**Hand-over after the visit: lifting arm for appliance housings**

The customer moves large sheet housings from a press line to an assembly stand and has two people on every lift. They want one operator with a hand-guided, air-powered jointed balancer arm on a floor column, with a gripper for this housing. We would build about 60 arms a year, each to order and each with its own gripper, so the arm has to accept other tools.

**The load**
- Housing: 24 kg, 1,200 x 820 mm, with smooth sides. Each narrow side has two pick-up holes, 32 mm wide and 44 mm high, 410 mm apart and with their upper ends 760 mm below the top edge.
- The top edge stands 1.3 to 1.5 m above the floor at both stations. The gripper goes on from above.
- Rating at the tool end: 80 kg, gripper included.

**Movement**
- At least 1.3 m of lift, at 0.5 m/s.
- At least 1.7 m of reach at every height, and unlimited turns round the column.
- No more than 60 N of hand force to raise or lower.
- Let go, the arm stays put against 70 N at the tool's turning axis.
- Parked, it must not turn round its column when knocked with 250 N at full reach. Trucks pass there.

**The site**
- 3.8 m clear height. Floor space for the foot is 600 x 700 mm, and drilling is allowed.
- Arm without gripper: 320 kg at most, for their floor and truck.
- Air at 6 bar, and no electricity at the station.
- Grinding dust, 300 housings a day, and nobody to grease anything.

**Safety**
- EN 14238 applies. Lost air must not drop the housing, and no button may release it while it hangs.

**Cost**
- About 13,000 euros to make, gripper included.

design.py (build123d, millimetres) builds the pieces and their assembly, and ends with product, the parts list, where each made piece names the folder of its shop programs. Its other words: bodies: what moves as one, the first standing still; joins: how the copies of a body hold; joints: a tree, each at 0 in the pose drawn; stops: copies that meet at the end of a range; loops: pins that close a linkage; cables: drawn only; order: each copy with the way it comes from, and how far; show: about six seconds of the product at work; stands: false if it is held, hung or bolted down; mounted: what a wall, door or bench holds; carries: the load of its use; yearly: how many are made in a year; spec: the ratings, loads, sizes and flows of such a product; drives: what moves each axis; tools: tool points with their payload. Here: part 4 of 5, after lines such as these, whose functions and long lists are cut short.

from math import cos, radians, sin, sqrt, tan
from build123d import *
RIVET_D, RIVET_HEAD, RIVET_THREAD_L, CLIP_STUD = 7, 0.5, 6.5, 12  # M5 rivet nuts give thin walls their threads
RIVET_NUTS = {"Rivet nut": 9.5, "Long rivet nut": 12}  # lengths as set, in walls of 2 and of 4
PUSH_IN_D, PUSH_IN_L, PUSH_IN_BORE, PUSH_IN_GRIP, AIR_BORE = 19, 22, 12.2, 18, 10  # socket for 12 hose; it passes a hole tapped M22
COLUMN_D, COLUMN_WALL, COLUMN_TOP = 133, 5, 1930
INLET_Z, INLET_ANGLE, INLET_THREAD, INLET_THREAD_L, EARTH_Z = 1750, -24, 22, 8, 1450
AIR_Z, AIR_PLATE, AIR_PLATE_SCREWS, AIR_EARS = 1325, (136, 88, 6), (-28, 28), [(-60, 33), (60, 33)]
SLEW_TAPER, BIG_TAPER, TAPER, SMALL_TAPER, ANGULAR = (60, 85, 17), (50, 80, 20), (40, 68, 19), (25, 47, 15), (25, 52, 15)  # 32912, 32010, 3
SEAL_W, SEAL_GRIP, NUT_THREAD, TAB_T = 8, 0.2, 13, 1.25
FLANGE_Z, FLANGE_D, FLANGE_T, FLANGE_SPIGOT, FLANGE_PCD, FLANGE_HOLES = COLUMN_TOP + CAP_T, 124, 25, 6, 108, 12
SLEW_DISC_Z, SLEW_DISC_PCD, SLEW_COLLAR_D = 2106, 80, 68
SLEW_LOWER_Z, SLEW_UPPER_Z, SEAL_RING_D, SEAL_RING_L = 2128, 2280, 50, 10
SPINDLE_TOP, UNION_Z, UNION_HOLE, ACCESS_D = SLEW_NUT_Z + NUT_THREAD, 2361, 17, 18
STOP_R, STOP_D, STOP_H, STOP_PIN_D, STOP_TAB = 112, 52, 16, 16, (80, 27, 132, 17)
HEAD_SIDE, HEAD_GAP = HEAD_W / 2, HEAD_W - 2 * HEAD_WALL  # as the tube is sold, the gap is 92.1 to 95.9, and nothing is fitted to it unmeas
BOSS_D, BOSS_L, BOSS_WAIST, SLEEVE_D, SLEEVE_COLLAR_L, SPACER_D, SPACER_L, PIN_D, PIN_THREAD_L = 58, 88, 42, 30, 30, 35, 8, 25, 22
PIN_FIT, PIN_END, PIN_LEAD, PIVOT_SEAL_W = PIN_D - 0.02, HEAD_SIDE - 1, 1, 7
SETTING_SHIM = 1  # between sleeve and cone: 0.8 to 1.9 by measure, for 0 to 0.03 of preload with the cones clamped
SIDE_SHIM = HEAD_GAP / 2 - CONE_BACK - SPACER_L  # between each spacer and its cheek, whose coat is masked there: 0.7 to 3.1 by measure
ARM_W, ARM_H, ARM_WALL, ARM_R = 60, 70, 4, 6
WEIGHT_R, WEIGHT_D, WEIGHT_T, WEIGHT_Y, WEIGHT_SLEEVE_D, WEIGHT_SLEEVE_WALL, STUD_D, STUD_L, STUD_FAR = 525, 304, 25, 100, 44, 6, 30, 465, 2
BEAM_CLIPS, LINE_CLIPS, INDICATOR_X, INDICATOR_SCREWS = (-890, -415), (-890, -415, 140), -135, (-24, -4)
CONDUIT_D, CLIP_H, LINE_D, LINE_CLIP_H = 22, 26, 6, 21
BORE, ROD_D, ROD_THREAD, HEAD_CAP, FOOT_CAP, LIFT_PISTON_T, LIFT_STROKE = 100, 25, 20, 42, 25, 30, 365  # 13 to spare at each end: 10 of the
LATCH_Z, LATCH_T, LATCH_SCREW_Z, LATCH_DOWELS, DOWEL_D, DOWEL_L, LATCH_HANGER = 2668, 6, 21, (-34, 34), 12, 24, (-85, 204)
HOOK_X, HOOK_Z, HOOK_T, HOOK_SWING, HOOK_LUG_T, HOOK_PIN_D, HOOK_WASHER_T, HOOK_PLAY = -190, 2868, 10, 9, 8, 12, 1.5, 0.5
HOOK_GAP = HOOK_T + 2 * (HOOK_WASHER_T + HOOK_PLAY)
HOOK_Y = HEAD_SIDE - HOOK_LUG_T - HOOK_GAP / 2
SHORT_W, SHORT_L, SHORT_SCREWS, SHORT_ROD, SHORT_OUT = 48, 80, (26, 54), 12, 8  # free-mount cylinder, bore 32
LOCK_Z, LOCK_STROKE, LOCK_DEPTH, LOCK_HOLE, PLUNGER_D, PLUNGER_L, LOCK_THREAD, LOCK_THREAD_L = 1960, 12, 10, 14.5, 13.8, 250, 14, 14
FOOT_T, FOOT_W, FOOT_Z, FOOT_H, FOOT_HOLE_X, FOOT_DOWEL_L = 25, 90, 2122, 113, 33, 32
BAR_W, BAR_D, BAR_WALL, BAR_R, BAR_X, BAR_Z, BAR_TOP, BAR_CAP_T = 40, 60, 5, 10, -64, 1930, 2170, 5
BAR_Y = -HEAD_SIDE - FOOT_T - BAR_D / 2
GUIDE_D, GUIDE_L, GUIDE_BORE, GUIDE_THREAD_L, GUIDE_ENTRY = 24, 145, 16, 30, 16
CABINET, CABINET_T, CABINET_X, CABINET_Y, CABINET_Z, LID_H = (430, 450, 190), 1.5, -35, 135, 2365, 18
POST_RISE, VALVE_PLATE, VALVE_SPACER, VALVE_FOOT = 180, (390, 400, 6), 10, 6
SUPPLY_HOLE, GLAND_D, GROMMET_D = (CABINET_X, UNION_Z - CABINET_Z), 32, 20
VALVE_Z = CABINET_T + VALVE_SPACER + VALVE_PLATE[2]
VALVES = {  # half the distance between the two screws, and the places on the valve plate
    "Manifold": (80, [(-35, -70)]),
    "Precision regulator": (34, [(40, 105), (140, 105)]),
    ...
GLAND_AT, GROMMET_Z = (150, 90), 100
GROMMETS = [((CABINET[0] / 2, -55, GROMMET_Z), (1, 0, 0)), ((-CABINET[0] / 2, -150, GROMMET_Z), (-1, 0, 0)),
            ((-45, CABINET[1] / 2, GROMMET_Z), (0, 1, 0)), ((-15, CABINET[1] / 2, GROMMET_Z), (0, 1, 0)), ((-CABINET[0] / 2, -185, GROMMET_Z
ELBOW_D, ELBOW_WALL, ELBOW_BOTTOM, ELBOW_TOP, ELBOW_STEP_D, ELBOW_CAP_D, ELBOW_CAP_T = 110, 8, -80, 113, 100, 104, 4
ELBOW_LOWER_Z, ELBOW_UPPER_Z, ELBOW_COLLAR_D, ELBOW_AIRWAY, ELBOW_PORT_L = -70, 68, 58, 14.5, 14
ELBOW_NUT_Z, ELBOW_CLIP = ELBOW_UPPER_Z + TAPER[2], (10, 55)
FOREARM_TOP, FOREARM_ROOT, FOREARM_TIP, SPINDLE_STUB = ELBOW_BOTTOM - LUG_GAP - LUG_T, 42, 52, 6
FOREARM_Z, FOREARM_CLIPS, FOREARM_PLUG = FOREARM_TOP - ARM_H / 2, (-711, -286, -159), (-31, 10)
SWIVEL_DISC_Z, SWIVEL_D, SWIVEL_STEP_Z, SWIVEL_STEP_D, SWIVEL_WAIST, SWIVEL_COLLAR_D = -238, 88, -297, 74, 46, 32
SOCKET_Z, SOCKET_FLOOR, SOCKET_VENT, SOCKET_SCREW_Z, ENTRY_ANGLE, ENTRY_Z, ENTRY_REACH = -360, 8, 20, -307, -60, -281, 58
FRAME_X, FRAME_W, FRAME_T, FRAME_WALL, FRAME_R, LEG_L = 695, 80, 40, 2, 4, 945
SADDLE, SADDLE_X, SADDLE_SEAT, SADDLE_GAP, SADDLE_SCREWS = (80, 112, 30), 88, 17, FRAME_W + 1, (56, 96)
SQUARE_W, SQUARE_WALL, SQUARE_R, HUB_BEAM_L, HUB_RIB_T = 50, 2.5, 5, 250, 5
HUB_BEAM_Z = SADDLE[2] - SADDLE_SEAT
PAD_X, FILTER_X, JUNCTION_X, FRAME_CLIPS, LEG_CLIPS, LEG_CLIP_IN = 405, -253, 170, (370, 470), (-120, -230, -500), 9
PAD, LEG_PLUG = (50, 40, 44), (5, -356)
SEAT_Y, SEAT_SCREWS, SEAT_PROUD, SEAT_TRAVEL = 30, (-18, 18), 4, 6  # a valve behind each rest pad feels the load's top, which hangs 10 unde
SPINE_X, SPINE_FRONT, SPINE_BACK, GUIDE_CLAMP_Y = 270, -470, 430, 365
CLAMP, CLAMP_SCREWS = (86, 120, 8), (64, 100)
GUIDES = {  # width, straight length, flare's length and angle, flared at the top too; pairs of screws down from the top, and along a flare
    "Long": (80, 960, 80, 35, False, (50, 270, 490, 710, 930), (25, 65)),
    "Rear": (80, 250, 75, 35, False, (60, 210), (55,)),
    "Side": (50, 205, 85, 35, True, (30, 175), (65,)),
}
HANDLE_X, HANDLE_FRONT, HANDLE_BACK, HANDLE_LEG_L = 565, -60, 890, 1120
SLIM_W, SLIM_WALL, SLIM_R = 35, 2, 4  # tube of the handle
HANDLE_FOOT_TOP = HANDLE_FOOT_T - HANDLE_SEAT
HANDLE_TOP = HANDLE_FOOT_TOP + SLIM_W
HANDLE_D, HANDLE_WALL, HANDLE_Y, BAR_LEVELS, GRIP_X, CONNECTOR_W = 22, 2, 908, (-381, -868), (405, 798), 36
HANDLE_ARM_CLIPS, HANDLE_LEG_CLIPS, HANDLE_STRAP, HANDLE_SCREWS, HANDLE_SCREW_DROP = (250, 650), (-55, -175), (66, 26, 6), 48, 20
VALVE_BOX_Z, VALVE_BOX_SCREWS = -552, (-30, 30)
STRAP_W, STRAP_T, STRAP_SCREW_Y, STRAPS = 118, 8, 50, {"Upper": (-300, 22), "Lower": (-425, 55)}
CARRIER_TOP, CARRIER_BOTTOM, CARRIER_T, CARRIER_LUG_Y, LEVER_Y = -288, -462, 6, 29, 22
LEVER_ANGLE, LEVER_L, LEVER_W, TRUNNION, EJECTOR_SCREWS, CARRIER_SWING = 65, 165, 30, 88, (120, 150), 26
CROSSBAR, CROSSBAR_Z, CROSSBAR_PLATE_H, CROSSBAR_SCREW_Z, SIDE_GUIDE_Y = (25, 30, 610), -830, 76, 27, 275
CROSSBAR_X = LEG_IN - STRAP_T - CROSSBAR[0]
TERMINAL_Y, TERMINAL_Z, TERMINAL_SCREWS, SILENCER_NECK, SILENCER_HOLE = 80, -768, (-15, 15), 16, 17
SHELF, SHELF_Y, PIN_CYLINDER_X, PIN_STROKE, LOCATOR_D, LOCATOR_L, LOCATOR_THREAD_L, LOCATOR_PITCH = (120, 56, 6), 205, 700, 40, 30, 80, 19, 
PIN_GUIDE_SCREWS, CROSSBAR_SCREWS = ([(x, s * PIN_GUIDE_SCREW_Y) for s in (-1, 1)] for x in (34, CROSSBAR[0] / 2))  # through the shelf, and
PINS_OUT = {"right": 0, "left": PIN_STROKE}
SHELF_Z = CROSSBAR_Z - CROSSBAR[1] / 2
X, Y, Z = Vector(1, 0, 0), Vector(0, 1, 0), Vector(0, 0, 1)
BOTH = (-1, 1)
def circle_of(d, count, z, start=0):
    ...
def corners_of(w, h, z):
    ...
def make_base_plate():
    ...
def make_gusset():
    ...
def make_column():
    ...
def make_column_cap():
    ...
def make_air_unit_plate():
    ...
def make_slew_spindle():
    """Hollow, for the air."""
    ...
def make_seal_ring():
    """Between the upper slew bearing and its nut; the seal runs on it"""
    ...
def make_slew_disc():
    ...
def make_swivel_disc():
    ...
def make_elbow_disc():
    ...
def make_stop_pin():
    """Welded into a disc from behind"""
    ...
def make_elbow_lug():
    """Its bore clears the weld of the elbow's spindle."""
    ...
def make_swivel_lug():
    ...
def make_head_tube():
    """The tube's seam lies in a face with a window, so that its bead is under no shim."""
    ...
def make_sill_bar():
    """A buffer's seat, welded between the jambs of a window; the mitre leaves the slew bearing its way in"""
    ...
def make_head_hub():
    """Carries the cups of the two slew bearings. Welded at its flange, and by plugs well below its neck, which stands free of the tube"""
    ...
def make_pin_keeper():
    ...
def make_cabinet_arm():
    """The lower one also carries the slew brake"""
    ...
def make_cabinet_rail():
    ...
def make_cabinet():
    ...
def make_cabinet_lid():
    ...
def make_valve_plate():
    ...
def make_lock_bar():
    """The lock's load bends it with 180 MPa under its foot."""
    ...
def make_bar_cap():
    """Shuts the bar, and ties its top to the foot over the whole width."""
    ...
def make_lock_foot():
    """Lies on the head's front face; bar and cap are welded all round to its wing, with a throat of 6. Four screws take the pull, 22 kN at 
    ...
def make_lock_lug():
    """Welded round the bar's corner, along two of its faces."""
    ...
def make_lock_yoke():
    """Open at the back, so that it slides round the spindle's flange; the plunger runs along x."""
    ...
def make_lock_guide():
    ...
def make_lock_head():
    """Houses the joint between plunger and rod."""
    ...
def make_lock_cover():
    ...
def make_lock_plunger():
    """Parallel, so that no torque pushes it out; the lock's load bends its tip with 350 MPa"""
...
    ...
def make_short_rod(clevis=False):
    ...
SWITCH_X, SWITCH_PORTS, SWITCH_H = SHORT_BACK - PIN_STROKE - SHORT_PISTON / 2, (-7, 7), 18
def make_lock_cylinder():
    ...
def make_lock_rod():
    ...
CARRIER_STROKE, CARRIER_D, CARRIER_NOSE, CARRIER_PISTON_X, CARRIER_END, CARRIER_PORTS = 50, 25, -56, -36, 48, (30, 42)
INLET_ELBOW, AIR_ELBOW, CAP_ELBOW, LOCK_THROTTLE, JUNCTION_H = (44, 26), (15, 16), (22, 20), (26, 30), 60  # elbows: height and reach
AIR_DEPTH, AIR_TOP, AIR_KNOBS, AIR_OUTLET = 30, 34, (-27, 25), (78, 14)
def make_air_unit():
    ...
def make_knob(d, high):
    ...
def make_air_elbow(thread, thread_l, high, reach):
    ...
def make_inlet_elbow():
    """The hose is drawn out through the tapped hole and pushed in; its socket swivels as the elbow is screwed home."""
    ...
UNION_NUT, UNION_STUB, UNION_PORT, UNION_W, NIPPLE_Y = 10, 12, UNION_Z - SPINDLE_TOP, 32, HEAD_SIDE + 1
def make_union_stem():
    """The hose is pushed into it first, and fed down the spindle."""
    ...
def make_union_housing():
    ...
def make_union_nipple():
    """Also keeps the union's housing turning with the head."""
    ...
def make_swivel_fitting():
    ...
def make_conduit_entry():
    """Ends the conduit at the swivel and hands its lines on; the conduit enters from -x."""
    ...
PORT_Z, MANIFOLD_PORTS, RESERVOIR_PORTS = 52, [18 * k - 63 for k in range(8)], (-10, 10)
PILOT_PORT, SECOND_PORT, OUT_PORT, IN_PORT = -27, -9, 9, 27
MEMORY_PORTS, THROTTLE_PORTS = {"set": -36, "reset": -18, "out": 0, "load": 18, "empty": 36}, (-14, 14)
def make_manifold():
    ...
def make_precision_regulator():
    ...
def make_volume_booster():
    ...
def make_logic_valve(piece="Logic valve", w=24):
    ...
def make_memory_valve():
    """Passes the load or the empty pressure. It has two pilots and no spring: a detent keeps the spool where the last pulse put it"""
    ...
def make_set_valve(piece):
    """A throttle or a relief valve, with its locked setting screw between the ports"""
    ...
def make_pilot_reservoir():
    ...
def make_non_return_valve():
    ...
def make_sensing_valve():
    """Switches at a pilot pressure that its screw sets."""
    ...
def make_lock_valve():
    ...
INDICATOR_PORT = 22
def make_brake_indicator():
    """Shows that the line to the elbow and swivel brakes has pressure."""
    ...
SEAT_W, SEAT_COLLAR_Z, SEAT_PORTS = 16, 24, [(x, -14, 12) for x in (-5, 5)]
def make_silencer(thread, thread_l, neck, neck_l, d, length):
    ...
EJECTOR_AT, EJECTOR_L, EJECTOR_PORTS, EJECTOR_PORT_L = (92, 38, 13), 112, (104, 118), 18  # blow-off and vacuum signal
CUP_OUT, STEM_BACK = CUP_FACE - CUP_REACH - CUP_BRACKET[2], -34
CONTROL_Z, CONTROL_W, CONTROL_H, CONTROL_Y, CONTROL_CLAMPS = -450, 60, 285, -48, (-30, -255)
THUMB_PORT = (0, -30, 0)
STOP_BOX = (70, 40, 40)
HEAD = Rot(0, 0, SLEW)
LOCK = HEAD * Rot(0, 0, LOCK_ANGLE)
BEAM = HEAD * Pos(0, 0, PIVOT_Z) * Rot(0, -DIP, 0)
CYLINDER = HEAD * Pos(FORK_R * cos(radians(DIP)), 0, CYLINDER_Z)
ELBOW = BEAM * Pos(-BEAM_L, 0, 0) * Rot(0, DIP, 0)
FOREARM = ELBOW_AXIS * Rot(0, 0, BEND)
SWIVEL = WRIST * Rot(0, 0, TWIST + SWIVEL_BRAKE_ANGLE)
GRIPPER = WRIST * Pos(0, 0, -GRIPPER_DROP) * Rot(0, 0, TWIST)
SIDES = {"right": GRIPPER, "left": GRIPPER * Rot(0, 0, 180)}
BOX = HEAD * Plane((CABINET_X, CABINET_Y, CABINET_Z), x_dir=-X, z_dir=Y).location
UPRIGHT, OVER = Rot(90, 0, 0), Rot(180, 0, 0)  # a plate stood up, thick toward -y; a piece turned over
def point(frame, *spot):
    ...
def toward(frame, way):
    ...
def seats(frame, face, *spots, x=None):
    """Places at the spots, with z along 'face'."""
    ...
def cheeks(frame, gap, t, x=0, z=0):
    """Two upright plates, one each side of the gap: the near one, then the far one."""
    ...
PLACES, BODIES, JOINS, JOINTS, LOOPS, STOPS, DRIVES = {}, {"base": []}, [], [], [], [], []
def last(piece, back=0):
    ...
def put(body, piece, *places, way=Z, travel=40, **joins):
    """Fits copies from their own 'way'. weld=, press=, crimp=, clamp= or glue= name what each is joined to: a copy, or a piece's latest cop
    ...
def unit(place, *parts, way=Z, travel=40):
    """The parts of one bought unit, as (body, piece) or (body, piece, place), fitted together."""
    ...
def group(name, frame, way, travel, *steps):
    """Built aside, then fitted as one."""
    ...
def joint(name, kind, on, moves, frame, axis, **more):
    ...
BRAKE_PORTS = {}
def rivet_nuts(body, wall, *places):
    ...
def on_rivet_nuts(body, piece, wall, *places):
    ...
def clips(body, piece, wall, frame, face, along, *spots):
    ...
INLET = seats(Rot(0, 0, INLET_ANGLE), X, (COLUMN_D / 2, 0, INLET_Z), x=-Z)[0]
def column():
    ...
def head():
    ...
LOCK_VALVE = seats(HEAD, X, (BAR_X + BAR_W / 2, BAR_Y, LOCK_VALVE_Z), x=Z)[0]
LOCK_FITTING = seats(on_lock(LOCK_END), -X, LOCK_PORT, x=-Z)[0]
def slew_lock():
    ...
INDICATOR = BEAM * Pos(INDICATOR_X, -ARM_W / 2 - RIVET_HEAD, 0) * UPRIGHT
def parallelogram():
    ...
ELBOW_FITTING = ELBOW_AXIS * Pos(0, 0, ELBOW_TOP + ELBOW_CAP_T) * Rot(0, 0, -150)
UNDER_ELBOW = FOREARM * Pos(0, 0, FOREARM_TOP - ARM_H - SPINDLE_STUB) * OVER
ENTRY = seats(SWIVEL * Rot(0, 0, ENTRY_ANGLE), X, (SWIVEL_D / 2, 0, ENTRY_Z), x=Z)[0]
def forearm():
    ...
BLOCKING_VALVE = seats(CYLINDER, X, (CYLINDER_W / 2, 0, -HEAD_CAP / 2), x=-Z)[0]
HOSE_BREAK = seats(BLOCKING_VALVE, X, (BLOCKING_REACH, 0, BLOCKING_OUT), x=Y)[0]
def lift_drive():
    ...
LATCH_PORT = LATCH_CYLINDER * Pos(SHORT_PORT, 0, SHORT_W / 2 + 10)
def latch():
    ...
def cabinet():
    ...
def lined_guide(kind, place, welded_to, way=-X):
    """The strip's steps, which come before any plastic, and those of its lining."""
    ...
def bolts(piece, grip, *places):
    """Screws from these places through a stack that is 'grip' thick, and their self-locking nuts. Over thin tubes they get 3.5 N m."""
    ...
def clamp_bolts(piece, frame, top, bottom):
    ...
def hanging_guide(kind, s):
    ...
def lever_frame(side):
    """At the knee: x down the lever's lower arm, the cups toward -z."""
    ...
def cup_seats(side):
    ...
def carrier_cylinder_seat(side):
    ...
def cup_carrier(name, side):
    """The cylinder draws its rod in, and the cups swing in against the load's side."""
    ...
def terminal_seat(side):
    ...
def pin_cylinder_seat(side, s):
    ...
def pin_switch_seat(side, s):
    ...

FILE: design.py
def crossbar(name, side, out):
    """'out' is how far its two locking pins stand out."""
    bar = side * Pos(CROSSBAR_X + CROSSBAR[0] / 2, 0, CROSSBAR_Z)
    outer = seats(side, X, (FRAME_X, 0, CROSSBAR_Z), x=Y)[0]
    welded = put("gripper", "Crossbar", bar * UPRIGHT) + put("gripper", "Crossbar plate", *seats(side, X, (SHELF_X, 0, CROSSBAR_Z), x=Y), weld=["Crossbar"])
    fitted = put("gripper", "Crossbar plug", *[seats(bar, s * Y, (0, s * CROSSBAR[2] / 2, 0), x=X)[0] for s in BOTH], press=["Crossbar"])
    for s, where in zip(BOTH, ("first", "second")):
        strip, lining = lined_guide("Side", side * Pos(CROSSBAR_X, s * SIDE_GUIDE_Y, CROSSBAR_Z + GUIDES["Side"][1] / 2), "Crossbar")
        shelf, cylinder, pin = side * Pos(SHELF_X, s * SHELF_Y, SHELF_Z), pin_cylinder_seat(side, s), f"{name} {where} pin"
        guide = seats(side, X, (CROSSBAR_X, s * SHELF_Y, SHELF_Z - SHORT_W / 2), x=Y)[0]
        welded += strip + put("gripper", "Pin shelf", shelf, way=X, weld=["Crossbar"])
        fitted += lining + group(pin, side, -Z, 40,
                                 unit(cylinder, ("gripper", "Pin cylinder"), (pin, "Pin rod", cylinder * Pos(-out, 0, 0))),
                                 put("gripper", "Pin switch", pin_switch_seat(side, s), travel=10, clamp=["Pin cylinder"]),
                                 put(pin, "Locking pin", *seats(cylinder, -X, (-out - SHORT_OUT, 0, 0))),
                                 group(pin + " guide", side, -X, 100, put("gripper", "Pin guide", guide), put("gripper", "Pin bush", guide, way=-Z, press=["Pin guide"])))
        fitted += put("gripper", "Pin guide screw", *[shelf * Pos(x - CROSSBAR[0], y, SHELF[2]) for x, y in PIN_GUIDE_SCREWS])
        fitted += put("gripper", "Crossbar screw", *[shelf * Pos(x - CROSSBAR[0], y, CROSSBAR[1]) for x, y in CROSSBAR_SCREWS], travel=45)  # 1.5 N m, over the thin tube
        fitted += put("gripper", "Pin cylinder screw", *[shelf * Pos(PIN_CYLINDER_X - SHELF_X + x, 0, SHELF[2]) for x in SHORT_SCREWS])
        joint(pin, "slide", "gripper", pin, cylinder, -X, range=[-out, PIN_STROKE - out])
        DRIVES.append({"joint": pin, "by": [last("Pin cylinder"), last("Pin rod")], "rated": 410, "peak": 480, "speed": 100})
    return (group(name + " crossbar", side, -X, 150, welded, fitted)
            + group(name + " terminal", side, X, 40,
                    put("gripper", "Terminal plate", outer),
                    put("gripper", "Valve terminal", terminal_seat(side)),
                    put("gripper", "Terminal screw", *[terminal_seat(side) * Pos(y, 0, -STRAP_T) * OVER for y in TERMINAL_SCREWS]),
                    put("gripper", "Silencer", terminal_seat(side) * OVER))
            + bolts("Strap screw", FRAME_T + 2 * STRAP_T, *[outer * Pos(spot) for spot in corners_of(2 * STRAP_SCREW_Y, 2 * CROSSBAR_SCREW_Z, STRAP_T)]))


HANDLE_CORNER = GRIPPER * Pos(HANDLE_X, HANDLE_BACK - SLIM_W / 2, HANDLE_TOP - SLIM_W / 2)
ENABLING_X, THUMB_Z, STOP_BOX_X = GRIP_X[1] - 60, BAR_LEVELS[1] + 58, GRIP_X[0] + 70


def handle():
    half, foot = SLIM_W / 2, GRIPPER * Pos(HANDLE_X, 0, 0)
    box = seats(GRIPPER, X, (HANDLE_X + half, HANDLE_BACK - half, VALVE_BOX_Z), x=Z)[0]
    at = lambda x, z: GRIPPER * Pos(x, HANDLE_Y, z)

    def bar(z, turn, *fittings):
        steps = put("gripper", "Handle bar", *seats(at(GRIP_X[0] - CONNECTOR_W / 2, z), X, (0, 0, 0)))
        for piece, x in fittings:
            steps += put("gripper", piece, at(x, z), way=X, travel=GRIP_X[1] - x + 60, clamp=["Handle bar"])
        steps += put("gripper", "Clamp screw", at(HANDLE_X, z - HANDLE_D / 2 - SCREWS["Clamp screw"][2]) * OVER)
        for x, s in zip(GRIP_X, BOTH):
            steps += put("gripper", "Corner connector", at(x, z) * turn, way=s * X, clamp=["Handle bar"])
            steps += put("gripper", "Round plug", *seats(at(x, z), s * X, (s * CONNECTOR_W / 2, 0, 0)), press=["Handle bar"])
        return steps

    frame = bar(BAR_LEVELS[0], Pos(), ("Flange connector", HANDLE_X), ("Enabling valve", ENABLING_X))
    for k, x in enumerate(GRIP_X):
        frame += put("gripper", "Handle grip", at(x, BAR_LEVELS[1] + CONNECTOR_W / 2), way=-Z, clamp=[f"Corner connector-{k + 1}"])
    frame += group("control box", GRIPPER, -Z, 420,
                   put("gripper", "Control box", at(GRIP_X[0], CONTROL_Z)),
                   put("gripper", "Box clamp", *[at(GRIP_X[0], CONTROL_Z + z) for z in CONTROL_CLAMPS], way=Y, clamp=["Handle grip-1"]))
    frame += put("gripper", "Thumb lever", at(GRIP_X[1], THUMB_Z), way=-Z, travel=60, clamp=["Handle grip-2"])
    frame += group("lower handle bar", GRIPPER, -Z, 40, bar(BAR_LEVELS[1], OVER, ("Stop box", STOP_BOX_X), ("Flange connector", HANDLE_X)))
    JOINS.extend([f"Corner connector-{k + 2}", f"Handle grip-{k}", "clamp"] for k in (1, 2))
    straps = seats(GRIPPER, -Y, *[(HANDLE_X, HANDLE_BACK - SLIM_W, z - HANDLE_SCREW_DROP) for z in BAR_LEVELS], x=X)
    return (group("handle", GRIPPER, Z, 30,
                  put("gripper", "Handle arm", HANDLE_CORNER),
                  put("gripper", "Handle leg", HANDLE_CORNER, way=-Z, weld=["Handle arm"]),
                  put("gripper", "Handle foot", foot * Pos(0, 0, HANDLE_FOOT_TOP) * OVER, weld=["Handle arm"]),
                  put("gripper", "Handle plug", *seats(HANDLE_CORNER, -Y, (0, half + HANDLE_FRONT - HANDLE_BACK, 0), x=X), press=["Handle arm"]),
                  clips("gripper", "Conduit clip", "Handle arm", GRIPPER, -X, Y, *[(HANDLE_X - half, y, HANDLE_TOP - half) for y in HANDLE_ARM_CLIPS]),
                  clips("gripper", "Conduit clip", "Handle leg", GRIPPER, -X, Z, *[(HANDLE_X - half, HANDLE_BACK - half, z) for z in HANDLE_LEG_CLIPS]),
                  put("gripper", "Valve box", box),
                  put("gripper", "Valve screw", *[box * Pos(z, 0, -SLIM_WALL) * OVER for z in VALVE_BOX_SCREWS], travel=55),
                  group("handle frame", GRIPPER, Y, 120, frame),
                  put("gripper", "Handle strap", *straps),
                  put("gripper", "Handle screw", *[strap * Pos(s * HANDLE_SCREWS / 2, 0, HANDLE_STRAP[2]) for strap in straps for s in BOTH], travel=60))
            + put("gripper", "Clamp plate", foot * Pos(0, 0, -FRAME_T - CLAMP[2]), way=-Z)
            + clamp_bolts("Strap screw", foot, HANDLE_FOOT_TOP, -FRAME_T - CLAMP[2]))


SEAT_VALVES = {name: GRIPPER * Pos(s * PAD_X, SEAT_Y, -FRAME_T - RIVET_HEAD) * OVER for name, s in zip(SIDES, (1, -1))}


def seat_valve(name):
    place, plunger = SEAT_VALVES[name], f"{name} seat plunger"
    joint(plunger, "slide", "gripper", plunger, place * Pos(0, 0, SEAT_COLLAR_Z), -Z, range=[0, SEAT_TRAVEL], holds_by="load")
    return (rivet_nuts("gripper", "Cross beam", *[place * Pos(x, 0, -RIVET_HEAD) for x in SEAT_SCREWS])
            + unit(place, ("gripper", "Seat valve"), (plunger, "Seat plunger"))
            + put("gripper", "Seat valve screw", *[place * Pos(x, 0, VALVE_FOOT) for x in SEAT_SCREWS]))


def gripper():
    spine, t = GRIPPER * Pos(SPINE_X, 0, 0), CLAMP[2]
    clamps = [GRIPPER * Pos(s * SADDLE_X, 0, SADDLE_SEAT - SADDLE[2] - FRAME_T) for s in BOTH]
    legs = [side * Pos(FRAME_X - FRAME_T / 2, 0, 0) for side in SIDES.values()]
    frame = [
        put("gripper", "Cross beam", GRIPPER * Pos(0, 0, -FRAME_T / 2)),
        put("gripper", "Leg", *legs, way=X, weld=["Cross beam"]),
        group("hub", GRIPPER, Z, 40,
              put("gripper", "Hub beam", GRIPPER * Pos(0, 0, HUB_BEAM_Z + SQUARE_W / 2)),
              put("gripper", "Hub saddle", *[GRIPPER * Pos(s * SADDLE_X, 0, HUB_BEAM_Z) * OVER for s in BOTH], weld=["Hub beam"]),
              put("gripper", "Hub post", GRIPPER * Pos(0, 0, HUB_POST_Z), weld=["Hub beam"]),
              put("gripper", "Hub socket", SWIVEL, weld=["Hub post"]),
              put("gripper", "Hub rib", cheeks(GRIPPER, SQUARE_W, HUB_RIB_T)[0], weld=["Hub beam", "Hub post"]),
              put("gripper", "Hub rib", cheeks(GRIPPER, SQUARE_W, HUB_RIB_T)[1], way=-Z, weld=["Hub beam", "Hub post"])),
        put("gripper", "Hub clamp", *clamps, way=-Z),
        put("gripper", "Hub screw", *[clamp * Pos(spot) * OVER for clamp in clamps for spot in corners_of(*SADDLE_SCREWS, 0)], travel=60),
        group("spine", GRIPPER, Z, 30,
              put("gripper", "Clamp foot", spine),
              put("gripper", "Spine", *seats(spine, Y, (0, SPINE_FRONT, t + SQUARE_W / 2), x=X), way=-Y, weld=["Clamp foot"])),
        put("gripper", "Clamp plate", spine * Pos(0, 0, t + SQUARE_W)),
        put("gripper", "Clamp plate", spine * Pos(0, 0, -FRAME_T - t), way=-Z),
        clamp_bolts("Spine screw", spine, 2 * t + SQUARE_W, -FRAME_T - t),
        put("gripper", "Spine plug", *[seats(spine, s * Y, (0, y, t + SQUARE_W / 2), x=X)[0] for s, y in zip(BOTH, (SPINE_FRONT, SPINE_BACK))], press=["Spine"]),
        hanging_guide("Long", -1),
        hanging_guide("Rear", 1),
        handle(),
        on_rivet_nuts("gripper", "Air filter", "Cross beam", GRIPPER * Pos(FILTER_X, 0, 0)),
        on_rivet_nuts("gripper", "Junction", "Cross beam", GRIPPER * Pos(JUNCTION_X, 0, 0)),
    ]
    for k, (name, side) in enumerate(SIDES.items(), 1):
        frame += [
            seat_valve(name),
            put("gripper", "Leg plug", *seats(legs[k - 1], Y, (LEG_PLUG[0], FRAME_W / 2, LEG_PLUG[1])), travel=15),
            on_rivet_nuts("gripper", "Rest pad", "Cross beam", side * Pos(PAD_X, 0, -FRAME_T) * OVER),
            clips("gripper", "Conduit clip", "Cross beam", side, -Y, X, *[(x, -FRAME_W / 2, -FRAME_T / 2) for x in FRAME_CLIPS]),
            clips("gripper", "Conduit clip", f"Leg-{k}", side, -Y, Z, *[(FRAME_X - LEG_CLIP_IN, -FRAME_W / 2, z) for z in LEG_CLIPS]),
            cup_carrier(name, side),
            crossbar(name, side, PINS_OUT[name]),
        ]
    return [group("gripper", GRIPPER, -Z, 80, *frame),
            put("gripper", "Socket screw", *[seats(SWIVEL, (x, y, 0), (x, y, z))[0] for x, y, z in circle_of(SWIVEL_D, 6, SOCKET_SCREW_Z, 30)], travel=20)]


SCREWS = {  # those without a self-locking nut go in with medium threadlocker, which is not listed as a join
    "Air plate screw": ("ISO10642", 6, 12), "Valve screw": ("ISO4762", 5, 12), "Earthing screw": ("ISO7380", 6, 8),
    "Spindle screw": ("ISO4762", 8, 40), "Disc screw": ("ISO7380", 6, 16), "Yoke screw": ("ISO4017", 10, 55),
    "Steady screw": ("ISO4017", 8, 35), "Foot screw": ("ISO4762", 10, 35), "Catch screw": ("ISO4762", 8, 20),
    "Pivot screw": ("ISO10642", 10, 25), "Keeper screw": ("ISO10642", 6, 16), "Indicator screw": ("ISO4762", 5, 20),
    "Swivel screw": ("ISO10642", 6, 35), "Lug screw": ("ISO10642", 6, 25), "Socket screw": ("ISO7380", 6, 16),
    "Bracket screw": ("ISO4762", 8, 30), "Carriage screw": ("ISO4762", 10, 40), "Track screw": ("ISO7380", 8, 20),
    "Latch cylinder screw": ("ISO4762", 5, 16), "Latch screw": ("ISO7380", 8, 16), "Rail screw": ("ISO10642", 5, 20),
    "Brake screw": ("ISO4762", 6, 20), "Cover screw": ("ISO7380", 5, 12), "Pin guide screw": ("ISO4762", 5, 16),
    "Lid screw": ("ISO7380", 6, 12), "Hub screw": ("ISO4762", 8, 50), "Spine screw": ("ISO4762", 8, 130),
    "Guide clamp screw": ("ISO4762", 8, 80), "Lining screw": ("ISO10642", 5, 12), "Strap screw": ("ISO4762", 8, 70),
    "Pin cylinder screw": ("ISO4762", 5, 12), "Terminal screw": ("ISO4762", 5, 16), "Crossbar screw": ("ISO4762", 5, 40),
    "Handle screw": ("ISO4762", 6, 50), "Clamp screw": ("ISO4762", 6, 20), "Seat valve screw": ("ISO4762", 5, 16),
}

ORDER = sum([*column(), *head(), *slew_lock(), *parallelogram(), *forearm(), *lift_drive(), *latch(), *cabinet(), *gripper()], [])


# ---------------------------------------------------------------- Air lines

def on(body, frame, *spots):
    """Stations of a line on one body; a fourth item is the way that it runs there."""
    return [(body, Vector(point(frame, *spot[:3])), toward(frame, spot[3]) if spot[3:] else None) for spot in spots]


def hose(d, *runs, finish="black rubber"):
    """Where no way is given, the line runs smoothly between its neighbours."""
    stations = sum(runs, [])
    spots = [spot for _, spot, _ in stations]
    chords = [(b - a).normalized() for a, b in zip(spots, spots[1:])]
    smooth = [(a + b).normalized() for a, b in zip(chords[:1] + chords, chords + chords[-1:])]
    return {"d": d, "finish": finish, "through": [[body, list(spot), way or [round(v, 4) for v in free]] for (body, spot, way), free in zip(stations, smooth)]}


def mouth(body, fitting, size, way):
    """The push-in end of an elbow; 'way' is +1 where the line leaves it."""
    high, reach = size
    return on(body, fitting, (reach, 0, 0.66 * high, way * X))


def port(piece, k, x, way):
    u, v = VALVES[piece][1][k]
    return on("head", BOX, (u + x, v, VALVE_Z + PORT_Z, way * Z))


def in_cabinet(d, start, end, high, finish="#1650c0 plastic"):
    """A hose that arches from one valve's port to another's."""
    first, second = port(*start, 1), port(*end, -1)
    top = (first[0][1] + second[0][1]) / 2 + Vector(toward(BOX, Z)) * high
    return hose(d, first, [("head", top, None)], second, finish=finish)


def through_wall(k):
    spot, face = GROMMETS[k]
    return on("head", BOX, *[(*(Vector(spot) + Vector(face) * out), Vector(face)) for out in (-10, 8)])


SUPPLY_D, BRANCH_D, PILOT_LINE_D, SIGNAL_D, BEIGE, WHITE = 12, 16, 4, 3, "#9a8e78 plastic", "#e4e4e0 plastic"
UNDER_BEAM, OVER_BEAM, UNDER_FOREARM = -ARM_H / 2 - CLIP_H, ARM_H / 2 + LINE_CLIP_H, FOREARM_TOP - ARM_H - CLIP_H
GLAND_U = -CABINET[0] / 2
TAP_OFF = (FOREARM_CLIPS[-1] - 30, 0, UNDER_FOREARM - CONDUIT_D / 2)


def supply_lines():
    outlet = (AIR_OUTLET[0], -COLUMN_D / 2 - AIR_PLATE[2] - AIR_DEPTH, AIR_Z + AIR_OUTLET[1], Z)
    inlet, union = -INLET_THREAD_L - PUSH_IN_L, SPINDLE_TOP - UNION_STUB - PUSH_IN_L
    return [
        hose(SUPPLY_D, on("base", Pos(), outlet), mouth("base", INLET, INLET_ELBOW, -1)),
        hose(SUPPLY_D, on("base", INLET, (0, 0, inlet + PUSH_IN_GRIP, -Z), (0, 0, inlet, -Z), (0, 0, -78, -Z), (-40, 0, -118, -X)),  # its bow is the slack for coupling it outside
             on("base", Pos(), (0, 0, FLANGE_Z, Z), (0, 0, union + PUSH_IN_GRIP, Z))),
        hose(SUPPLY_D, on("head", HEAD, (0, NIPPLE_Y + 20, UNION_Z, Y)), on("head", BOX, (*SUPPLY_HOLE, VALVE_Z + PORT_Z, Z), (10, -10, 116)), port("Non-return valve", 0, RESERVOIR_PORTS[1], -1)),
    ]


def cabinet_lines():
    gland = on("head", BOX, (GLAND_U + 20, *GLAND_AT, -X), (GLAND_U - 10, *GLAND_AT, -X))
    manifold = [("Manifold", 0, x) for x in MANIFOLD_PORTS]
    memory = {name: ("Memory valve", 0, x) for name, x in MEMORY_PORTS.items()}
    ramp, lowering = ([("Throttle valve", k, x) for x in THROTTLE_PORTS] for k in (0, 1))
    to_handle = [memory["set"], ("Logic valve", 1, PILOT_PORT), ("Sensing valve", 0, IN_PORT), ("Sensing valve", 1, OUT_PORT), ("Sensing valve", 1, IN_PORT), ("Lowering valve", 0, PILOT_PORT)]
    return [
        in_cabinet(SUPPLY_D, ("Non-return valve", 0, RESERVOIR_PORTS[0]), manifold[1], 62, "black rubber"),
        in_cabinet(LINE_D, manifold[0], ("Logic valve", 2, IN_PORT), 40),
        in_cabinet(10, manifold[2], ("Volume booster", 0, -25), 42),
        hose(8, port(*manifold[3], 1), on("head", BOX, (-70, 10, 160), (-140, 130, 120)), gland),
        in_cabinet(LINE_D, manifold[4], ("Logic valve", 0, IN_PORT), 72),
        in_cabinet(LINE_D, manifold[5], ("Logic valve", 1, IN_PORT), 105),
        in_cabinet(LINE_D, manifold[6], ("Precision regulator", 0, -16), 60),
        in_cabinet(LINE_D, manifold[7], ("Precision regulator", 1, -16), 70),
        in_cabinet(LINE_D, ("Precision regulator", 0, 16), memory["empty"], 45),
        in_cabinet(LINE_D, ("Precision regulator", 1, 16), memory["load"], 95),
        in_cabinet(LINE_D, memory["out"], ramp[0], 50),
        in_cabinet(LINE_D, ramp[1], ("Pilot reservoir", 0, RESERVOIR_PORTS[1]), 55),
        in_cabinet(LINE_D, ("Pilot reservoir", 0, RESERVOIR_PORTS[0]), ("Volume booster", 0, 0), 80),
        in_cabinet(SUPPLY_D, ("Volume booster", 0, 25), ("Lowering valve", 0, IN_PORT), 55, "black rubber"),
        in_cabinet(LINE_D, ("Lowering valve", 0, SECOND_PORT), lowering[1], 25),
        in_cabinet(LINE_D, lowering[0], ("Relief valve", 0, THROTTLE_PORTS[1]), 70),
        in_cabinet(PILOT_LINE_D, ("Non-return valve", 0, RESERVOIR_PORTS[1]), ("Sensing valve", 0, PILOT_PORT), 80, WHITE),
        in_cabinet(SIGNAL_D, ("Sensing valve", 1, OUT_PORT), memory["reset"], 28, WHITE),
        *[in_cabinet(SIGNAL_D, ("Sensing valve", 0, OUT_PORT), ("Logic valve", k, PILOT_PORT), 55, WHITE) for k in (0, 2)],
        *[hose(SIGNAL_D, port(piece, k, x, 1), on("head", BOX, (-150, (VALVES[piece][1][k][1] + GLAND_AT[0]) / 2 - 20, 104 + 8 * n)), gland, finish=WHITE)
          for n, (piece, k, x) in enumerate(to_handle)],
    ]


def head_lines():
    over_bar = (BAR_X - 4, BAR_Y + 8, BAR_TOP + 18, X)

    def to_cylinder(start, arch, k):
        """The blocking valve's pilot and its sensing line run side by side."""
        return hose(PILOT_LINE_D, port(*start, 1), on("head", BOX, arch), through_wall(4), on("head", HEAD, (205 - 5 * k, 222, 2130), (180 - 5 * k, 150, 2055)),
                    on("carriage", CYLINDER, (25 - 5 * k, 86, -72), (49 + BLOCKING_PORTS[k], 62, -45)), on("carriage", BLOCKING_VALVE, (0, 20, BLOCKING_PORTS[k], -Y)))

    return [
        hose(SUPPLY_D, port("Lowering valve", 0, OUT_PORT, 1), on("head", BOX, (30, -178, 150), (-90, -160, 140)), through_wall(1),
             on("head", HEAD, (285, 222, 2150), (305, 190, 1965), (305, 130, 1895), (300, 45, 1915)),
             on("carriage", HOSE_BREAK, (0, 0, HOSE_BREAK_L + 10, -Z), (0, 0, HOSE_BREAK_L, -Z))),
        to_cylinder(("Logic valve", 2, OUT_PORT), (-150, -178, 112), 0),
        to_cylinder(("Sensing valve", 1, PILOT_PORT), (-165, -110, 125), 1),
        hose(SUPPLY_D, port("Logic valve", 2, OUT_PORT, 1), on("head", BOX, (-60, -100, 165), (120, -60, 125)), through_wall(0),
             on("head", HEAD, (-300, 190, 2270), (-308, 120, 2200), (-270, 70, 2152), (-192, 20, 2158), (-128, -66, 2176), over_bar)),
        hose(PILOT_LINE_D, port("Logic valve", 1, OUT_PORT, 1), on("head", BOX, (-10, 70, 150), (120, -60, 125, X))),
        hose(LINE_D, on("head", HEAD, over_bar, (-28, -104, 2184), (0, BAR_Y, 2145), (4, BAR_Y, 2070, -Z)), on("head", LOCK_VALVE, (9, 0, 42, -X)), finish=WHITE),
        hose(LINE_D, on("head", HEAD, (-192, 20, 2158), (-135, 72, 2122), (-98, 90, 2075), (-76, 88, 2022)), mouth("head", BRAKE_PORTS["slew"], AIR_ELBOW, -1)),
        hose(PILOT_LINE_D, on("head", LOCK_VALVE, (0, -18, 30, -Y)), on("head", HEAD, (-32, -62, 2008)),
             on("head", LOCK, (-62, -8, 2000), (-74, 26, 1980), (-115, 26, LOCK_Z), (-225, 28, LOCK_Z), (-325, 32, 1928), (-372, 14, 1914)), mouth("head", LOCK_FITTING, LOCK_THROTTLE, -1), finish=WHITE),
        hose(PILOT_LINE_D, port("Logic valve", 1, OUT_PORT, 1), on("head", BOX, (-62, 172, 98)), through_wall(2),
             on("head", HEAD, (20, 190, 2740), (34, 80, 2860), (41, HOOK_Y, 2915), (15, HOOK_Y, 2954)), mouth("head", LATCH_PORT, AIR_ELBOW, -1)),
    ]


def arm_lines():
    conduit = hose(CONDUIT_D,
                   on("head", BOX, (GLAND_U - 10, *GLAND_AT, -X)),
                   on("head", HEAD, (275, 185, 2485), (270, 112, 2422), (174, 92, 2393), (70, 90, 2408), (-20, 88, 2408), (-82, 68, 2340), (-96, 60, 2250), (-142, 58, 2202), (-195, 52, 2212)),
                   on("beam", BEAM, *[(x, 0, UNDER_BEAM, -X) for x in reversed(BEAM_CLIPS)], (-958, 0, -87)),
                   on("elbow", ELBOW, (143, 0, -148), (100, 0, -250), (5, -4, -287)),
                   on("forearm", FOREARM, (-20, 0, -244), *[(x, 0, UNDER_FOREARM, -X) for x in reversed(FOREARM_CLIPS)], (-830, 8, -235), (-885, 22, -345)),
                   on("gripper", GRIPPER, (-60, 160, 100), (-140, 100, 105), (-125, -10, 130)),  # the loop behind the hub is the slack for the swivel's turn
                   on("gripper", ENTRY, (-32, 0, ENTRY_REACH, X)))
    brake_line = hose(LINE_D, port("Logic valve", 0, OUT_PORT, 1), on("head", BOX, (-40, 140, 118)), through_wall(3),
                      on("head", HEAD, (5, 190, 2700), (66, 70, 2748), (150, 10, 2749), (225, 0, 2712)),
                      on("beam", BEAM, (290, 0, 62), *[(x, 0, OVER_BEAM, -X) for x in reversed(LINE_CLIPS)]),
                      on("elbow", ELBOW, (140, -90, 80), (95, -120, 35)),
                      on("elbow", ELBOW, (ELBOW_CLIP[0], RIVET_HEAD - HEAD_SIDE - LINE_CLIP_H, ELBOW_CLIP[1], -X), (-82, -72, 73), (-140, -62, 114), (-152, -32, 130)),
                      mouth("elbow", ELBOW_FITTING, CAP_ELBOW, -1))
    return [
        conduit, brake_line,
        hose(PILOT_LINE_D, mouth("beam", INDICATOR * Pos(INDICATOR_PORT, 0, VALVE_FOOT) * Rot(0, 0, 90), AIR_ELBOW, 1), on("beam", BEAM, (-125, -36, 48), (-175, -3, OVER_BEAM, -X))),
        hose(LINE_D, on("elbow", ELBOW_FITTING, (0, 0, -8, -Z)), on("forearm", UNDER_ELBOW, (0, 0, -11, Z))),
        hose(PILOT_LINE_D, on("forearm", UNDER_ELBOW, (0, 0, 47, Z)), on("forearm", FOREARM, (-40, -22, -244), (-120, -24, -252), (*TAP_OFF, Z)), finish=BEIGE),
        hose(PILOT_LINE_D, on("forearm", FOREARM, (*TAP_OFF, -Z), (-178, -14, -262), (-118, -45, -282), (-25, -80, -225)), mouth("forearm", BRAKE_PORTS["elbow"], AIR_ELBOW, -1), finish=BEIGE),
        hose(PILOT_LINE_D, on("gripper", ENTRY, (-20, -14, ENTRY_REACH, -Y)), on("gripper", SWIVEL, (84, -64, -328)), mouth("gripper", BRAKE_PORTS["swivel"], AIR_ELBOW, -1)),
        hose(BRANCH_D, on("gripper", ENTRY, (8, 14, ENTRY_REACH, Y)), on("gripper", GRIPPER, (-72, 44, 222), (-42, 62, 160), (-10, 62, 88), (70, 72, 50), (132, 64, 46), (JUNCTION_X - 18, 22, 46, -Y))),
    ]


def side_lines(name, side, start):
    """From the junction along the cross beam and down one leg, to its carrier, cups and locking pins."""
    lever, knee = f"{name} carrier", lever_frame(side)
    front, down, level = -FRAME_W / 2 - CLIP_H, FRAME_X - LEG_CLIP_IN, -FRAME_T / 2
    first, second, third = LEG_CLIPS
    x, z, y = EJECTOR_AT[0], EJECTOR_AT[1], -LEVER_Y - CARRIER_T - EJECTOR_AT[2]
    terminal = terminal_seat(side)
    lines = [
        hose(CONDUIT_D, start, on("gripper", side, (SPINE_X, front, level, X), *[(clip, front, level, X) for clip in FRAME_CLIPS], (down - 85, front, level, X),
                                  *[(down, front, clip, -Z) for clip in (first, second, third)], (724, front, -636), (750, -42, -725)), on("gripper", terminal, (-25, 0, 50, X))),
        hose(BRANCH_D, on("gripper", side, (down + 8, front, second - 20, X), (792, -60, -275)), on(lever, knee, (70, -50, 16, X), (LEVER_L - 10, -50, 16, X))),
        hose(PILOT_LINE_D, on(lever, knee, (x - 30, -48, 22, Z - X), (x - 30, y, z + 4), (x, y, z, X))),
        *[hose(SIGNAL_D, on(lever, knee, (at - 25, -56, 18, X - Y), (at - 6, -76, 30), (at, y - EJECTOR_PORT_L, z, Y))) for at in EJECTOR_PORTS],
        *[hose(PILOT_LINE_D, on(lever, knee, (45, -50, 22, Z - X)), on(f"{lever} cylinder", carrier_cylinder_seat(side), (0.8 * out, -22, 54), (out, 0, CARRIER_D / 2 + 8, -Z))) for out in CARRIER_PORTS],
    ]
    for s, cup in zip(BOTH, cup_seats(side)):
        lines += [hose(8, on(lever, knee, (x + EJECTOR_L, y, z, X), (232, y + s * 30, z - 10), (212, s * 150, -8)), on(lever, cup, (0, 0, STEM_BACK, Z))),
                  *[hose(PILOT_LINE_D, on("gripper", terminal, (s * 12, -21, out, -Y)), on("gripper", pin_cylinder_seat(side, s), (out + FRAME_X + STRAP_T - PIN_CYLINDER_X, s * SHORT_W / 2, 10, -s * Y)))
                    for out in (14, 48)],
                  *[hose(SIGNAL_D, on("gripper", terminal, (s * 12, -21, out, -Y)), on("gripper", pin_switch_seat(side, s), (at, 0, SWITCH_H, -Z)), finish=WHITE)
                    for out, at in zip((24, 32), SWITCH_PORTS)]]
    return lines


def gripper_lines():
    half, level = SLIM_W / 2, HANDLE_TOP - SLIM_W / 2
    x, y = HANDLE_X - half - CLIP_H, HANDLE_BACK - half
    control, box = (GRIP_X[0], HANDLE_Y + CONTROL_Y, CONTROL_Z), VALVE_BOX_Z + 52
    grip = lambda *spots: on("gripper", GRIPPER, *spots)
    tees = {"right": (350, 125, -10, -X + Y + Z), "left": (-335, FRAME_W / 2 + CLIP_H, -FRAME_T / 2, X + Z)}
    return [
        *[hose(SIGNAL_D, on("gripper", SEAT_VALVES[name], (*spot, -Y)), grip(tee)) for name, tee in tees.items() for spot in SEAT_PORTS],
        *side_lines("right", SIDES["right"], grip((JUNCTION_X - 12, -22, 36, -Y), (168, -92, 8))),
        *side_lines("left", SIDES["left"], grip((JUNCTION_X - 12, 22, 20, Y), (120, 92, 8), (40, 96, -14), (-120, 80, -20, -X))),
        hose(BRANCH_D, grip((JUNCTION_X + 14, 22, 30, Y), (225, 105, -8), (350, 125, -10), (480, 160, 14), *[(x, clip, level, Y) for clip in HANDLE_ARM_CLIPS], (x, y - 80, level, Y),
                            *[(x, y, clip, -Z) for clip in HANDLE_LEG_CLIPS], (450, y - 6, -275), (*control, -Z))),
        hose(LINE_D, grip((control[0] + 20, control[1], control[2], Z), (500, 840, -400), (620, 845, -402), (668, 865, -438), (625, y, -470), (604, y, box, -Z))),
        hose(PILOT_LINE_D, grip((ENABLING_X - 45, HANDLE_Y, BAR_LEVELS[0] - 42, -X), (645, y, box, -Z))),
        hose(PILOT_LINE_D, grip((GRIP_X[1], HANDLE_Y + THUMB_PORT[1], THUMB_Z, -Y), (770, 850, -830), (640, 860, -845), (596, y, -780), (596, y, 2 * VALVE_BOX_Z - box, Z)), finish=WHITE),
        hose(LINE_D, grip((STOP_BOX_X, HANDLE_Y - STOP_BOX[1] / 2, BAR_LEVELS[1], -Y), (440, control[1], -830), (*control[:2], CONTROL_Z - CONTROL_H, Z))),
        hose(LINE_D, grip((JUNCTION_X, 22, 52, Y), (140, 48, 60), (60, 42, 58), (-60, 42, 56), (-140, 40, 46), (FILTER_X + 42, 0, 12, -X))),
        hose(LINE_D, grip((FILTER_X - 42, 0, 12, -X), (-325, 36, 9), (-345, FRAME_W / 2 + CLIP_H, -12, -X - Z))),
    ]


# There is one supply, air at 6 bar, and nothing electric. It runs through the shut-off valve and filter regulator on the column, up the column
# and the slew spindle, and through the rotary union and a non-return valve to the manifold in the cabinet. From there:
#   lift cylinder     12 hose from the booster, through the lowering valve, and the hose-break valve and the blocking valve on the cylinder. The booster's
#                     pilot comes from the empty regulator (3.5 bar) or the load regulator (4.9), by the memory valve; throttle 1 and the reservoir
#                     spread the changeover over a second
#   elbow brake       6 line from logic valve 1, past the indicator on the beam and through the elbow's spindle; on in the conduit to the swivel brake
#   latch, slew lock  4 lines from logic valve 2, which hold the hook open and, by the lock's hand valve, the plunger out; 'park' or lost air vents
#                     them, and the cylinders' springs shut both. The lock's throttle keeps the plunger back for 2 s, until the brake has stopped the arm
#   slew brake        6 line from logic valve 3, in the 12 sleeve; a 4 line from the same valve opens the blocking valve
#   gripper           8 hose in the conduit to the junction and the valve box, and on to the carrier cylinders, the terminals of the pins, and the
#                     ejectors, each with a supply, a blow-off and a signal line. The valves of pins and carriers have two pilots, and stay as they are set
# Six 3 lines in the conduit join the valve box at the handle to the cabinet. Each acts by pressure, so that one that comes off permits nothing:
#   enable            from either enabling valve, unless stop or 'park' is down; through sensing valve 1, which is open only while the supply has 5.5 bar,
#                     to logic valves 1 and 3. Without it the brakes close by their springs and the blocking valve shuts
#   gripped           through the four pin switches and the vacuum valves of both ejectors, all in series. It sets the memory valve to load pressure,
#                     which then stays, whatever cup, line or button lets go
#   set down          while its button is held. It blows off the cups, so that the load rides on the pins, and turns the lowering valve, which lets the
#                     cylinder out through throttle 2 at 70 l/min. A hanging load sinks at 0.12 m/s and is still carried; the pressure falls only
#                     when something else carries it, and no lower than the relief valve's 2.6 bar. Once the button is let go, the booster is back
#   seated            through both seat valves in series, which are fed from 1 s after 'set down' until the next 'grip'. They open only when the load
#                     stands on something and the gripper has sunk on to it. The hook and the lift's buffers carry the arm, not the load, and give no signal
#   load at rest      'seated', passed by sensing valve 2 when the cylinder itself is under 3.7 bar. Nothing else resets the memory valve to the empty
#                     pressure, and only while it stands does 'release' draw the pins and open the carriers
#   park              to logic valve 2
# Tees, and the single lines inside conduits and sleeves, are not drawn
CABLES = [*supply_lines(), *cabinet_lines(), *head_lines(), *arm_lines(), *gripper_lines()]


def copies(piece, shape):
    return [place * shape for place in PLACES[piece]]


if __name__ == "__main__":
    assembly = Compound(children=[
        *copies("Base plate", make_base_plate()),  # Base plate
        *copies("Column", make_column()),  # Column
        *copies("Gusset", make_gusset()),  # Gusset
        *copies("Column cap", make_column_cap()),  # Column cap
        *copies("Floor anchor", make_anchor()),  # Floor anchor
        *copies("Air unit plate", make_air_unit_plate()),  # Air unit plate
        *copies("Air plate screw", make_screw(*SCREWS["Air plate screw"])),  # Air plate screw
        *copies("Air unit", make_air_unit()),  # Air unit
        *copies("Shut-off knob", make_knob(44, 42)),  # Shut-off knob
        *copies("Regulator knob", make_knob(40, 60)),  # Regulator knob
        *copies("Valve screw", make_screw(*SCREWS["Valve screw"])),  # Valve screw
        *copies("Inlet elbow", make_inlet_elbow()),  # Inlet elbow
        *copies("Earthing washer", make_ring(6.4, 18, 1.6)),  # Earthing washer
        *copies("Earthing screw", make_screw(*SCREWS["Earthing screw"])),  # Earthing screw
        *copies("Slew spindle", make_slew_spindle()),  # Slew spindle
        *copies("Spindle screw", make_screw(*SCREWS["Spindle screw"])),  # Spindle screw
        *copies("Slew disc", make_slew_disc()),  # Slew disc
        *copies("Disc screw", make_screw(*SCREWS["Disc screw"])),  # Disc screw
        *copies("Head tube", make_head_tube()),  # Head tube
        *copies("Head hub", make_head_hub()),  # Head hub

        *copies("Sill bar", make_sill_bar()),  # Sill bar
        *copies("Cabinet arm", make_cabinet_arm()),  # Cabinet arm
        *copies("Slew bearing inner", make_bearing_half(SLEW_TAPER, False)),  # Slew bearing inner
        *copies("Slew bearing outer", make_bearing_half(SLEW_TAPER, True)),  # Slew bearing outer
        *copies("Slew seal", make_ring(SLEW_COLLAR_D - SEAL_GRIP, SLEW_TAPER[1], SEAL_W)),  # Slew seal
        *copies("Taper bearing inner", make_bearing_half(TAPER, False)),  # Taper bearing inner
        *copies("Taper bearing outer", make_bearing_half(TAPER, True)),  # Taper bearing outer
        *copies("Seal ring", make_seal_ring()),  # Seal ring
        *copies("Hub seal", make_ring(SEAL_RING_D, TAPER[1] + SEAL_GRIP, SEAL_W)),  # Hub seal
        *copies("Tab washer", make_tab_washer(TAPER[0])),  # Tab washer
        *copies("Locknut", make_locknut(TAPER[0])),  # Locknut
        *copies("Union stem", make_union_stem()),  # Union stem
        *copies("Union housing", make_union_housing()),  # Union housing
        *copies("Union nipple", make_union_nipple()),  # Union nipple
        *copies("Slew brake body", make_brake_body("Slew brake")),  # Slew brake body
        *copies("Slew brake pad", make_brake_pad("Slew brake")),  # Slew brake pad
        *copies("Brake body", make_brake_body("Brake")),  # Brake body
        *copies("Brake pad", make_brake_pad("Brake")),  # Brake pad
        *copies("Brake screw", make_screw(*SCREWS["Brake screw"])),  # Brake screw
        *copies("Air elbow", make_air_elbow(5, 4, *AIR_ELBOW)),  # Air elbow
        *copies("Lock bar", make_lock_bar()),  # Lock bar
        *copies("Lock foot", make_lock_foot()),  # Lock foot
        *copies("Lock lug", make_lock_lug()),  # Lock lug
        *copies("Bar cap", make_bar_cap()),  # Bar cap
        *copies("Lock yoke", make_lock_yoke()),  # Lock yoke
        *copies("Yoke screw", make_screw(*SCREWS["Yoke screw"])),  # Yoke screw
        *copies("Yoke nut", make_nut(10, 8.4, 3)),  # Yoke nut
        *copies("Nut M8", make_nut(8, 6.8, 2.4)),  # Nut M8
        *copies("Steady screw", make_screw(*SCREWS["Steady screw"])),  # Steady screw
        *copies("Steady nut", make_nut(8, 6.8)),  # Steady nut
        *copies("Lock guide", make_lock_guide()),  # Lock guide
        *copies("Guide nut", make_nut(GUIDE_D, 12)),  # Guide nut
        *copies("Lock head", make_lock_head()),  # Lock head
        *copies("Lock cover", make_lock_cover()),  # Lock cover
        *copies("Cover screw", make_screw(*SCREWS["Cover screw"])),  # Cover screw
        *copies("Lock cylinder", make_lock_cylinder()),  # Lock cylinder
        *copies("Lock rod", make_lock_rod()),  # Lock rod
        *copies("Lock plunger", make_lock_plunger()),  # Lock plunger
        *copies("Lock throttle", make_air_elbow(5, 4, *LOCK_THROTTLE)),  # Lock throttle
        *copies("Lock valve", make_lock_valve()),  # Lock valve
        *copies("Foot screw", make_screw(*SCREWS["Foot screw"])),  # Foot screw
        *copies("Foot dowel", make_dowel(DOWEL_D, FOOT_DOWEL_L)),  # Foot dowel
        *copies("Beam", make_beam()),  # Beam
        *copies("Pivot boss", make_pivot_boss()),  # Pivot boss
        *copies("Beam tail", make_beam_tail()),  # Beam tail
        *copies("Weight sleeve", make_weight_sleeve()),  # Weight sleeve
        *copies("Pivot bearing inner", make_bearing_half(SMALL_TAPER, False)),  # Pivot bearing inner
        *copies("Pivot bearing outer", make_bearing_half(SMALL_TAPER, True)),  # Pivot bearing outer
        *copies("Pivot seal", make_ring(SPACER_D, SMALL_TAPER[1] + SEAL_GRIP, PIVOT_SEAL_W)),  # Pivot seal
        *copies("Pivot spacer", make_pivot_spacer()),  # Pivot spacer
        *copies("Pivot sleeve", make_pivot_sleeve()),  # Pivot sleeve
        *copies("Setting shim", make_ring(PIN_D + 0.1, SLEEVE_D, SETTING_SHIM)),  # Setting shim
        *copies("Side shim", make_ring(PIN_D + 0.1, SPACER_D, SIDE_SHIM)),  # Side shim
        *copies("Catch pin", make_catch_pin()),  # Catch pin
        *copies("Catch washer", make_ring(8.4, 21, 4)),  # Catch washer
        *copies("Catch screw", make_screw(*SCREWS["Catch screw"])),  # Catch screw
        *copies("Striker", make_striker()),  # Striker
        *copies("Lift buffer", make_lift_buffer()),  # Lift buffer
        *copies("Arm plug", make_plug(ARM_W, ARM_H, ARM_WALL, ARM_R)),  # Arm plug
        *copies("Rivet nut", make_rivet_nut(RIVET_NUTS["Rivet nut"])),  # Rivet nut
        *copies("Long rivet nut", make_rivet_nut(RIVET_NUTS["Long rivet nut"])),  # Long rivet nut
        *copies("Brake indicator", make_brake_indicator()),  # Brake indicator
        *copies("Indicator screw", make_screw(*SCREWS["Indicator screw"])),  # Indicator screw
        *copies("Conduit clip", make_clip(CONDUIT_D, CLIP_H)),  # Conduit clip
        *copies("Line clip", make_clip(LINE_D, LINE_CLIP_H)),  # Line clip
        *copies("Pivot pin", make_pivot_pin()),  # Pivot pin
        *copies("Pivot washer", make_pivot_washer()),  # Pivot washer
        *copies("Pivot screw", make_screw(*SCREWS["Pivot screw"])),  # Pivot screw
        *copies("Pin keeper", make_pin_keeper()),  # Pin keeper
        *copies("Keeper screw", make_screw(*SCREWS["Keeper screw"])),  # Keeper screw
        *copies("Tie rod", make_tie_rod()),  # Tie rod
        *copies("Elbow housing", make_elbow_housing()),  # Elbow housing
        *copies("Upper elbow ring", make_upper_elbow_ring()),  # Upper elbow ring
        *copies("Lower elbow ring", make_lower_elbow_ring()),  # Lower elbow ring
        *copies("Elbow cheek", make_elbow_cheek()),  # Elbow cheek
        *copies("Elbow disc", make_elbow_disc()),  # Elbow disc
        *copies("Elbow stop pin", make_stop_pin()),  # Elbow stop pin
        *copies("Stop sleeve", make_ring(STOP_PIN_D - 0.5, STOP_D, STOP_H)),  # Stop sleeve
        *copies("Elbow bearing inner", make_bearing_half(BIG_TAPER, False)),  # Elbow bearing inner
        *copies("Elbow bearing outer", make_bearing_half(BIG_TAPER, True)),  # Elbow bearing outer
        *copies("Elbow seal", make_ring(ELBOW_COLLAR_D, BIG_TAPER[1] + SEAL_GRIP, SEAL_W)),  # Elbow seal
        *copies("Forearm", make_forearm()),  # Forearm
        *copies("Elbow spindle", make_elbow_spindle()),  # Elbow spindle
        *copies("Elbow lug", make_elbow_lug()),  # Elbow lug
        *copies("Swivel post", make_swivel_post()),  # Swivel post
        *copies("Blanking plug", make_grommet(8, 0, 2, ARM_WALL)),  # Blanking plug
        *copies("Swivel fitting", make_swivel_fitting()),  # Swivel fitting
        *copies("Elbow cap", make_elbow_cap()),  # Elbow cap
        *copies("Cap screw", make_set_screw(5, ELBOW_WALL)),  # Cap screw
        *copies("Cap elbow", make_air_elbow(8, 8, *CAP_ELBOW)),  # Cap elbow
        *copies("Swivel spindle", make_swivel_spindle()),  # Swivel spindle
        *copies("Swivel disc", make_swivel_disc()),  # Swivel disc
        *copies("Swivel stop pin", make_stop_pin()),  # Swivel stop pin
        *copies("Swivel screw", make_screw(*SCREWS["Swivel screw"])),  # Swivel screw
        *copies("Swivel housing", make_swivel_housing()),  # Swivel housing
        *copies("Swivel bearing inner", make_bearing_half(ANGULAR, False)),  # Swivel bearing inner
        *copies("Swivel bearing outer", make_bearing_half(ANGULAR, True)),  # Swivel bearing outer
        *copies("Swivel lug", make_swivel_lug()),  # Swivel lug
        *copies("Lug screw", make_screw(*SCREWS["Lug screw"])),  # Lug screw
        *copies("Conduit entry", make_conduit_entry()),  # Conduit entry
        *copies("Swivel sleeve", make_swivel_sleeve()),  # Swivel sleeve
        *copies("Swivel tab washer", make_tab_washer(ANGULAR[0])),  # Swivel tab washer
        *copies("Swivel locknut", make_locknut(ANGULAR[0])),  # Swivel locknut
        *copies("Bracket back", make_bracket_back()),  # Bracket back
        *copies("Bracket side", make_bracket_side()),  # Bracket side
        *copies("Bracket screw", make_screw(*SCREWS["Bracket screw"])),  # Bracket screw
        *copies("Lift cylinder", make_lift_cylinder()),  # Lift cylinder
        *copies("Lift barrel", make_lift_barrel()),  # Lift barrel
        *copies("Lift rod", make_lift_rod()),  # Lift rod
        *copies("Carriage", make_carriage()),  # Carriage
        *copies("Carriage screw", make_screw(*SCREWS["Carriage screw"])),  # Carriage screw
        *copies("Cam follower", make_cam_follower()),  # Cam follower
        *copies("Roller track", make_roller_track()),  # Roller track
        *copies("Rod nut", make_nut(ROD_THREAD, 10)),  # Rod nut
        *copies("Fork block", make_fork_block()),  # Fork block
        *copies("Fork cheek", make_fork_cheek()),  # Fork cheek
        *copies("Track screw", make_screw(*SCREWS["Track screw"])),  # Track screw
        *copies("Blocking valve", make_blocking_valve()),  # Blocking valve
        *copies("Hose-break valve", make_hose_break_valve()),  # Hose-break valve
        *copies("Fork washer", make_fork_washer()),  # Fork washer
        *copies("Weight stud", make_ring(0, STUD_D, STUD_L, 2)),  # Weight stud
        *copies("Weight disc", make_weight_disc()),  # Weight disc
        *copies("Weight nut", make_nut(STUD_D, 24, 6)),  # Weight nut
        *copies("Latch bridge", make_latch_bridge()),  # Latch bridge
        *copies("Hook lug", make_hook_lug()),  # Hook lug
        *copies("Hook washer", make_ring(HOOK_PIN_D, 24, HOOK_WASHER_T)),  # Hook washer
        *copies("Hook", make_hook()),  # Hook
        *copies("Hook screw", make_shoulder_screw(HOOK_PIN_D, HOOK_GAP + 2 * HOOK_LUG_T, 10, 16, 9)),  # Hook screw
        *copies("Hook nut", make_nut(10, 8.4, 3)),  # Hook nut
        *copies("Latch cylinder", make_short_cylinder(LATCH_STROKE, (SHORT_VENT, SHORT_PORT))),  # Latch cylinder
        *copies("Latch rod", make_short_rod(True)),  # Latch rod
        *copies("Vent silencer", make_silencer(5, 4, 8, 4, 10, 12)),  # Vent silencer
        *copies("Latch cylinder screw", make_screw(*SCREWS["Latch cylinder screw"])),  # Latch cylinder screw
        *copies("Latch plate", make_latch_plate()),  # Latch plate
        *copies("Latch dowel", make_dowel(DOWEL_D, DOWEL_L)),  # Latch dowel
        *copies("Latch screw", make_screw(*SCREWS["Latch screw"])),  # Latch screw
        *copies("Cabinet rail", make_cabinet_rail()),  # Cabinet rail
        *copies("Rail screw", make_screw(*SCREWS["Rail screw"])),  # Rail screw
        *copies("Cabinet", make_cabinet()),  # Cabinet
        *copies("Conduit gland", make_grommet(GLAND_D, CONDUIT_D + 1, 20)),  # Conduit gland
        *copies("Grommet", make_grommet(GROMMET_D, 14, 4)),  # Grommet
        *copies("Plate spacer", make_ring(6.4, 12, VALVE_SPACER)),  # Plate spacer
        *copies("Valve plate", make_valve_plate()),  # Valve plate
        *copies("Plate grommet", make_grommet(GLAND_D, GROMMET_D, 3, VALVE_PLATE[2])),  # Plate grommet
        *copies("Manifold", make_manifold()),  # Manifold
        *copies("Precision regulator", make_precision_regulator()),  # Precision regulator
        *copies("Volume booster", make_volume_booster()),  # Volume booster
        *copies("Logic valve", make_logic_valve()),  # Logic valve
        *copies("Memory valve", make_memory_valve()),  # Memory valve
        *copies("Lowering valve", make_logic_valve("Lowering valve", 32)),  # Lowering valve
        *copies("Throttle valve", make_set_valve("Throttle valve")),  # Throttle valve
        *copies("Relief valve", make_set_valve("Relief valve")),  # Relief valve
        *copies("Pilot reservoir", make_pilot_reservoir()),  # Pilot reservoir
        *copies("Non-return valve", make_non_return_valve()),  # Non-return valve
        *copies("Sensing valve", make_sensing_valve()),  # Sensing valve
        *copies("Spacer post", make_spacer_post()),  # Spacer post
        *copies("Cabinet lid", make_cabinet_lid()),  # Cabinet lid
        *copies("Lid screw", make_screw(*SCREWS["Lid screw"])),  # Lid screw
        *copies("Cross beam", make_cross_beam()),  # Cross beam
        *copies("Leg", make_leg()),  # Leg
        *copies("Hub beam", make_hub_beam()),  # Hub beam
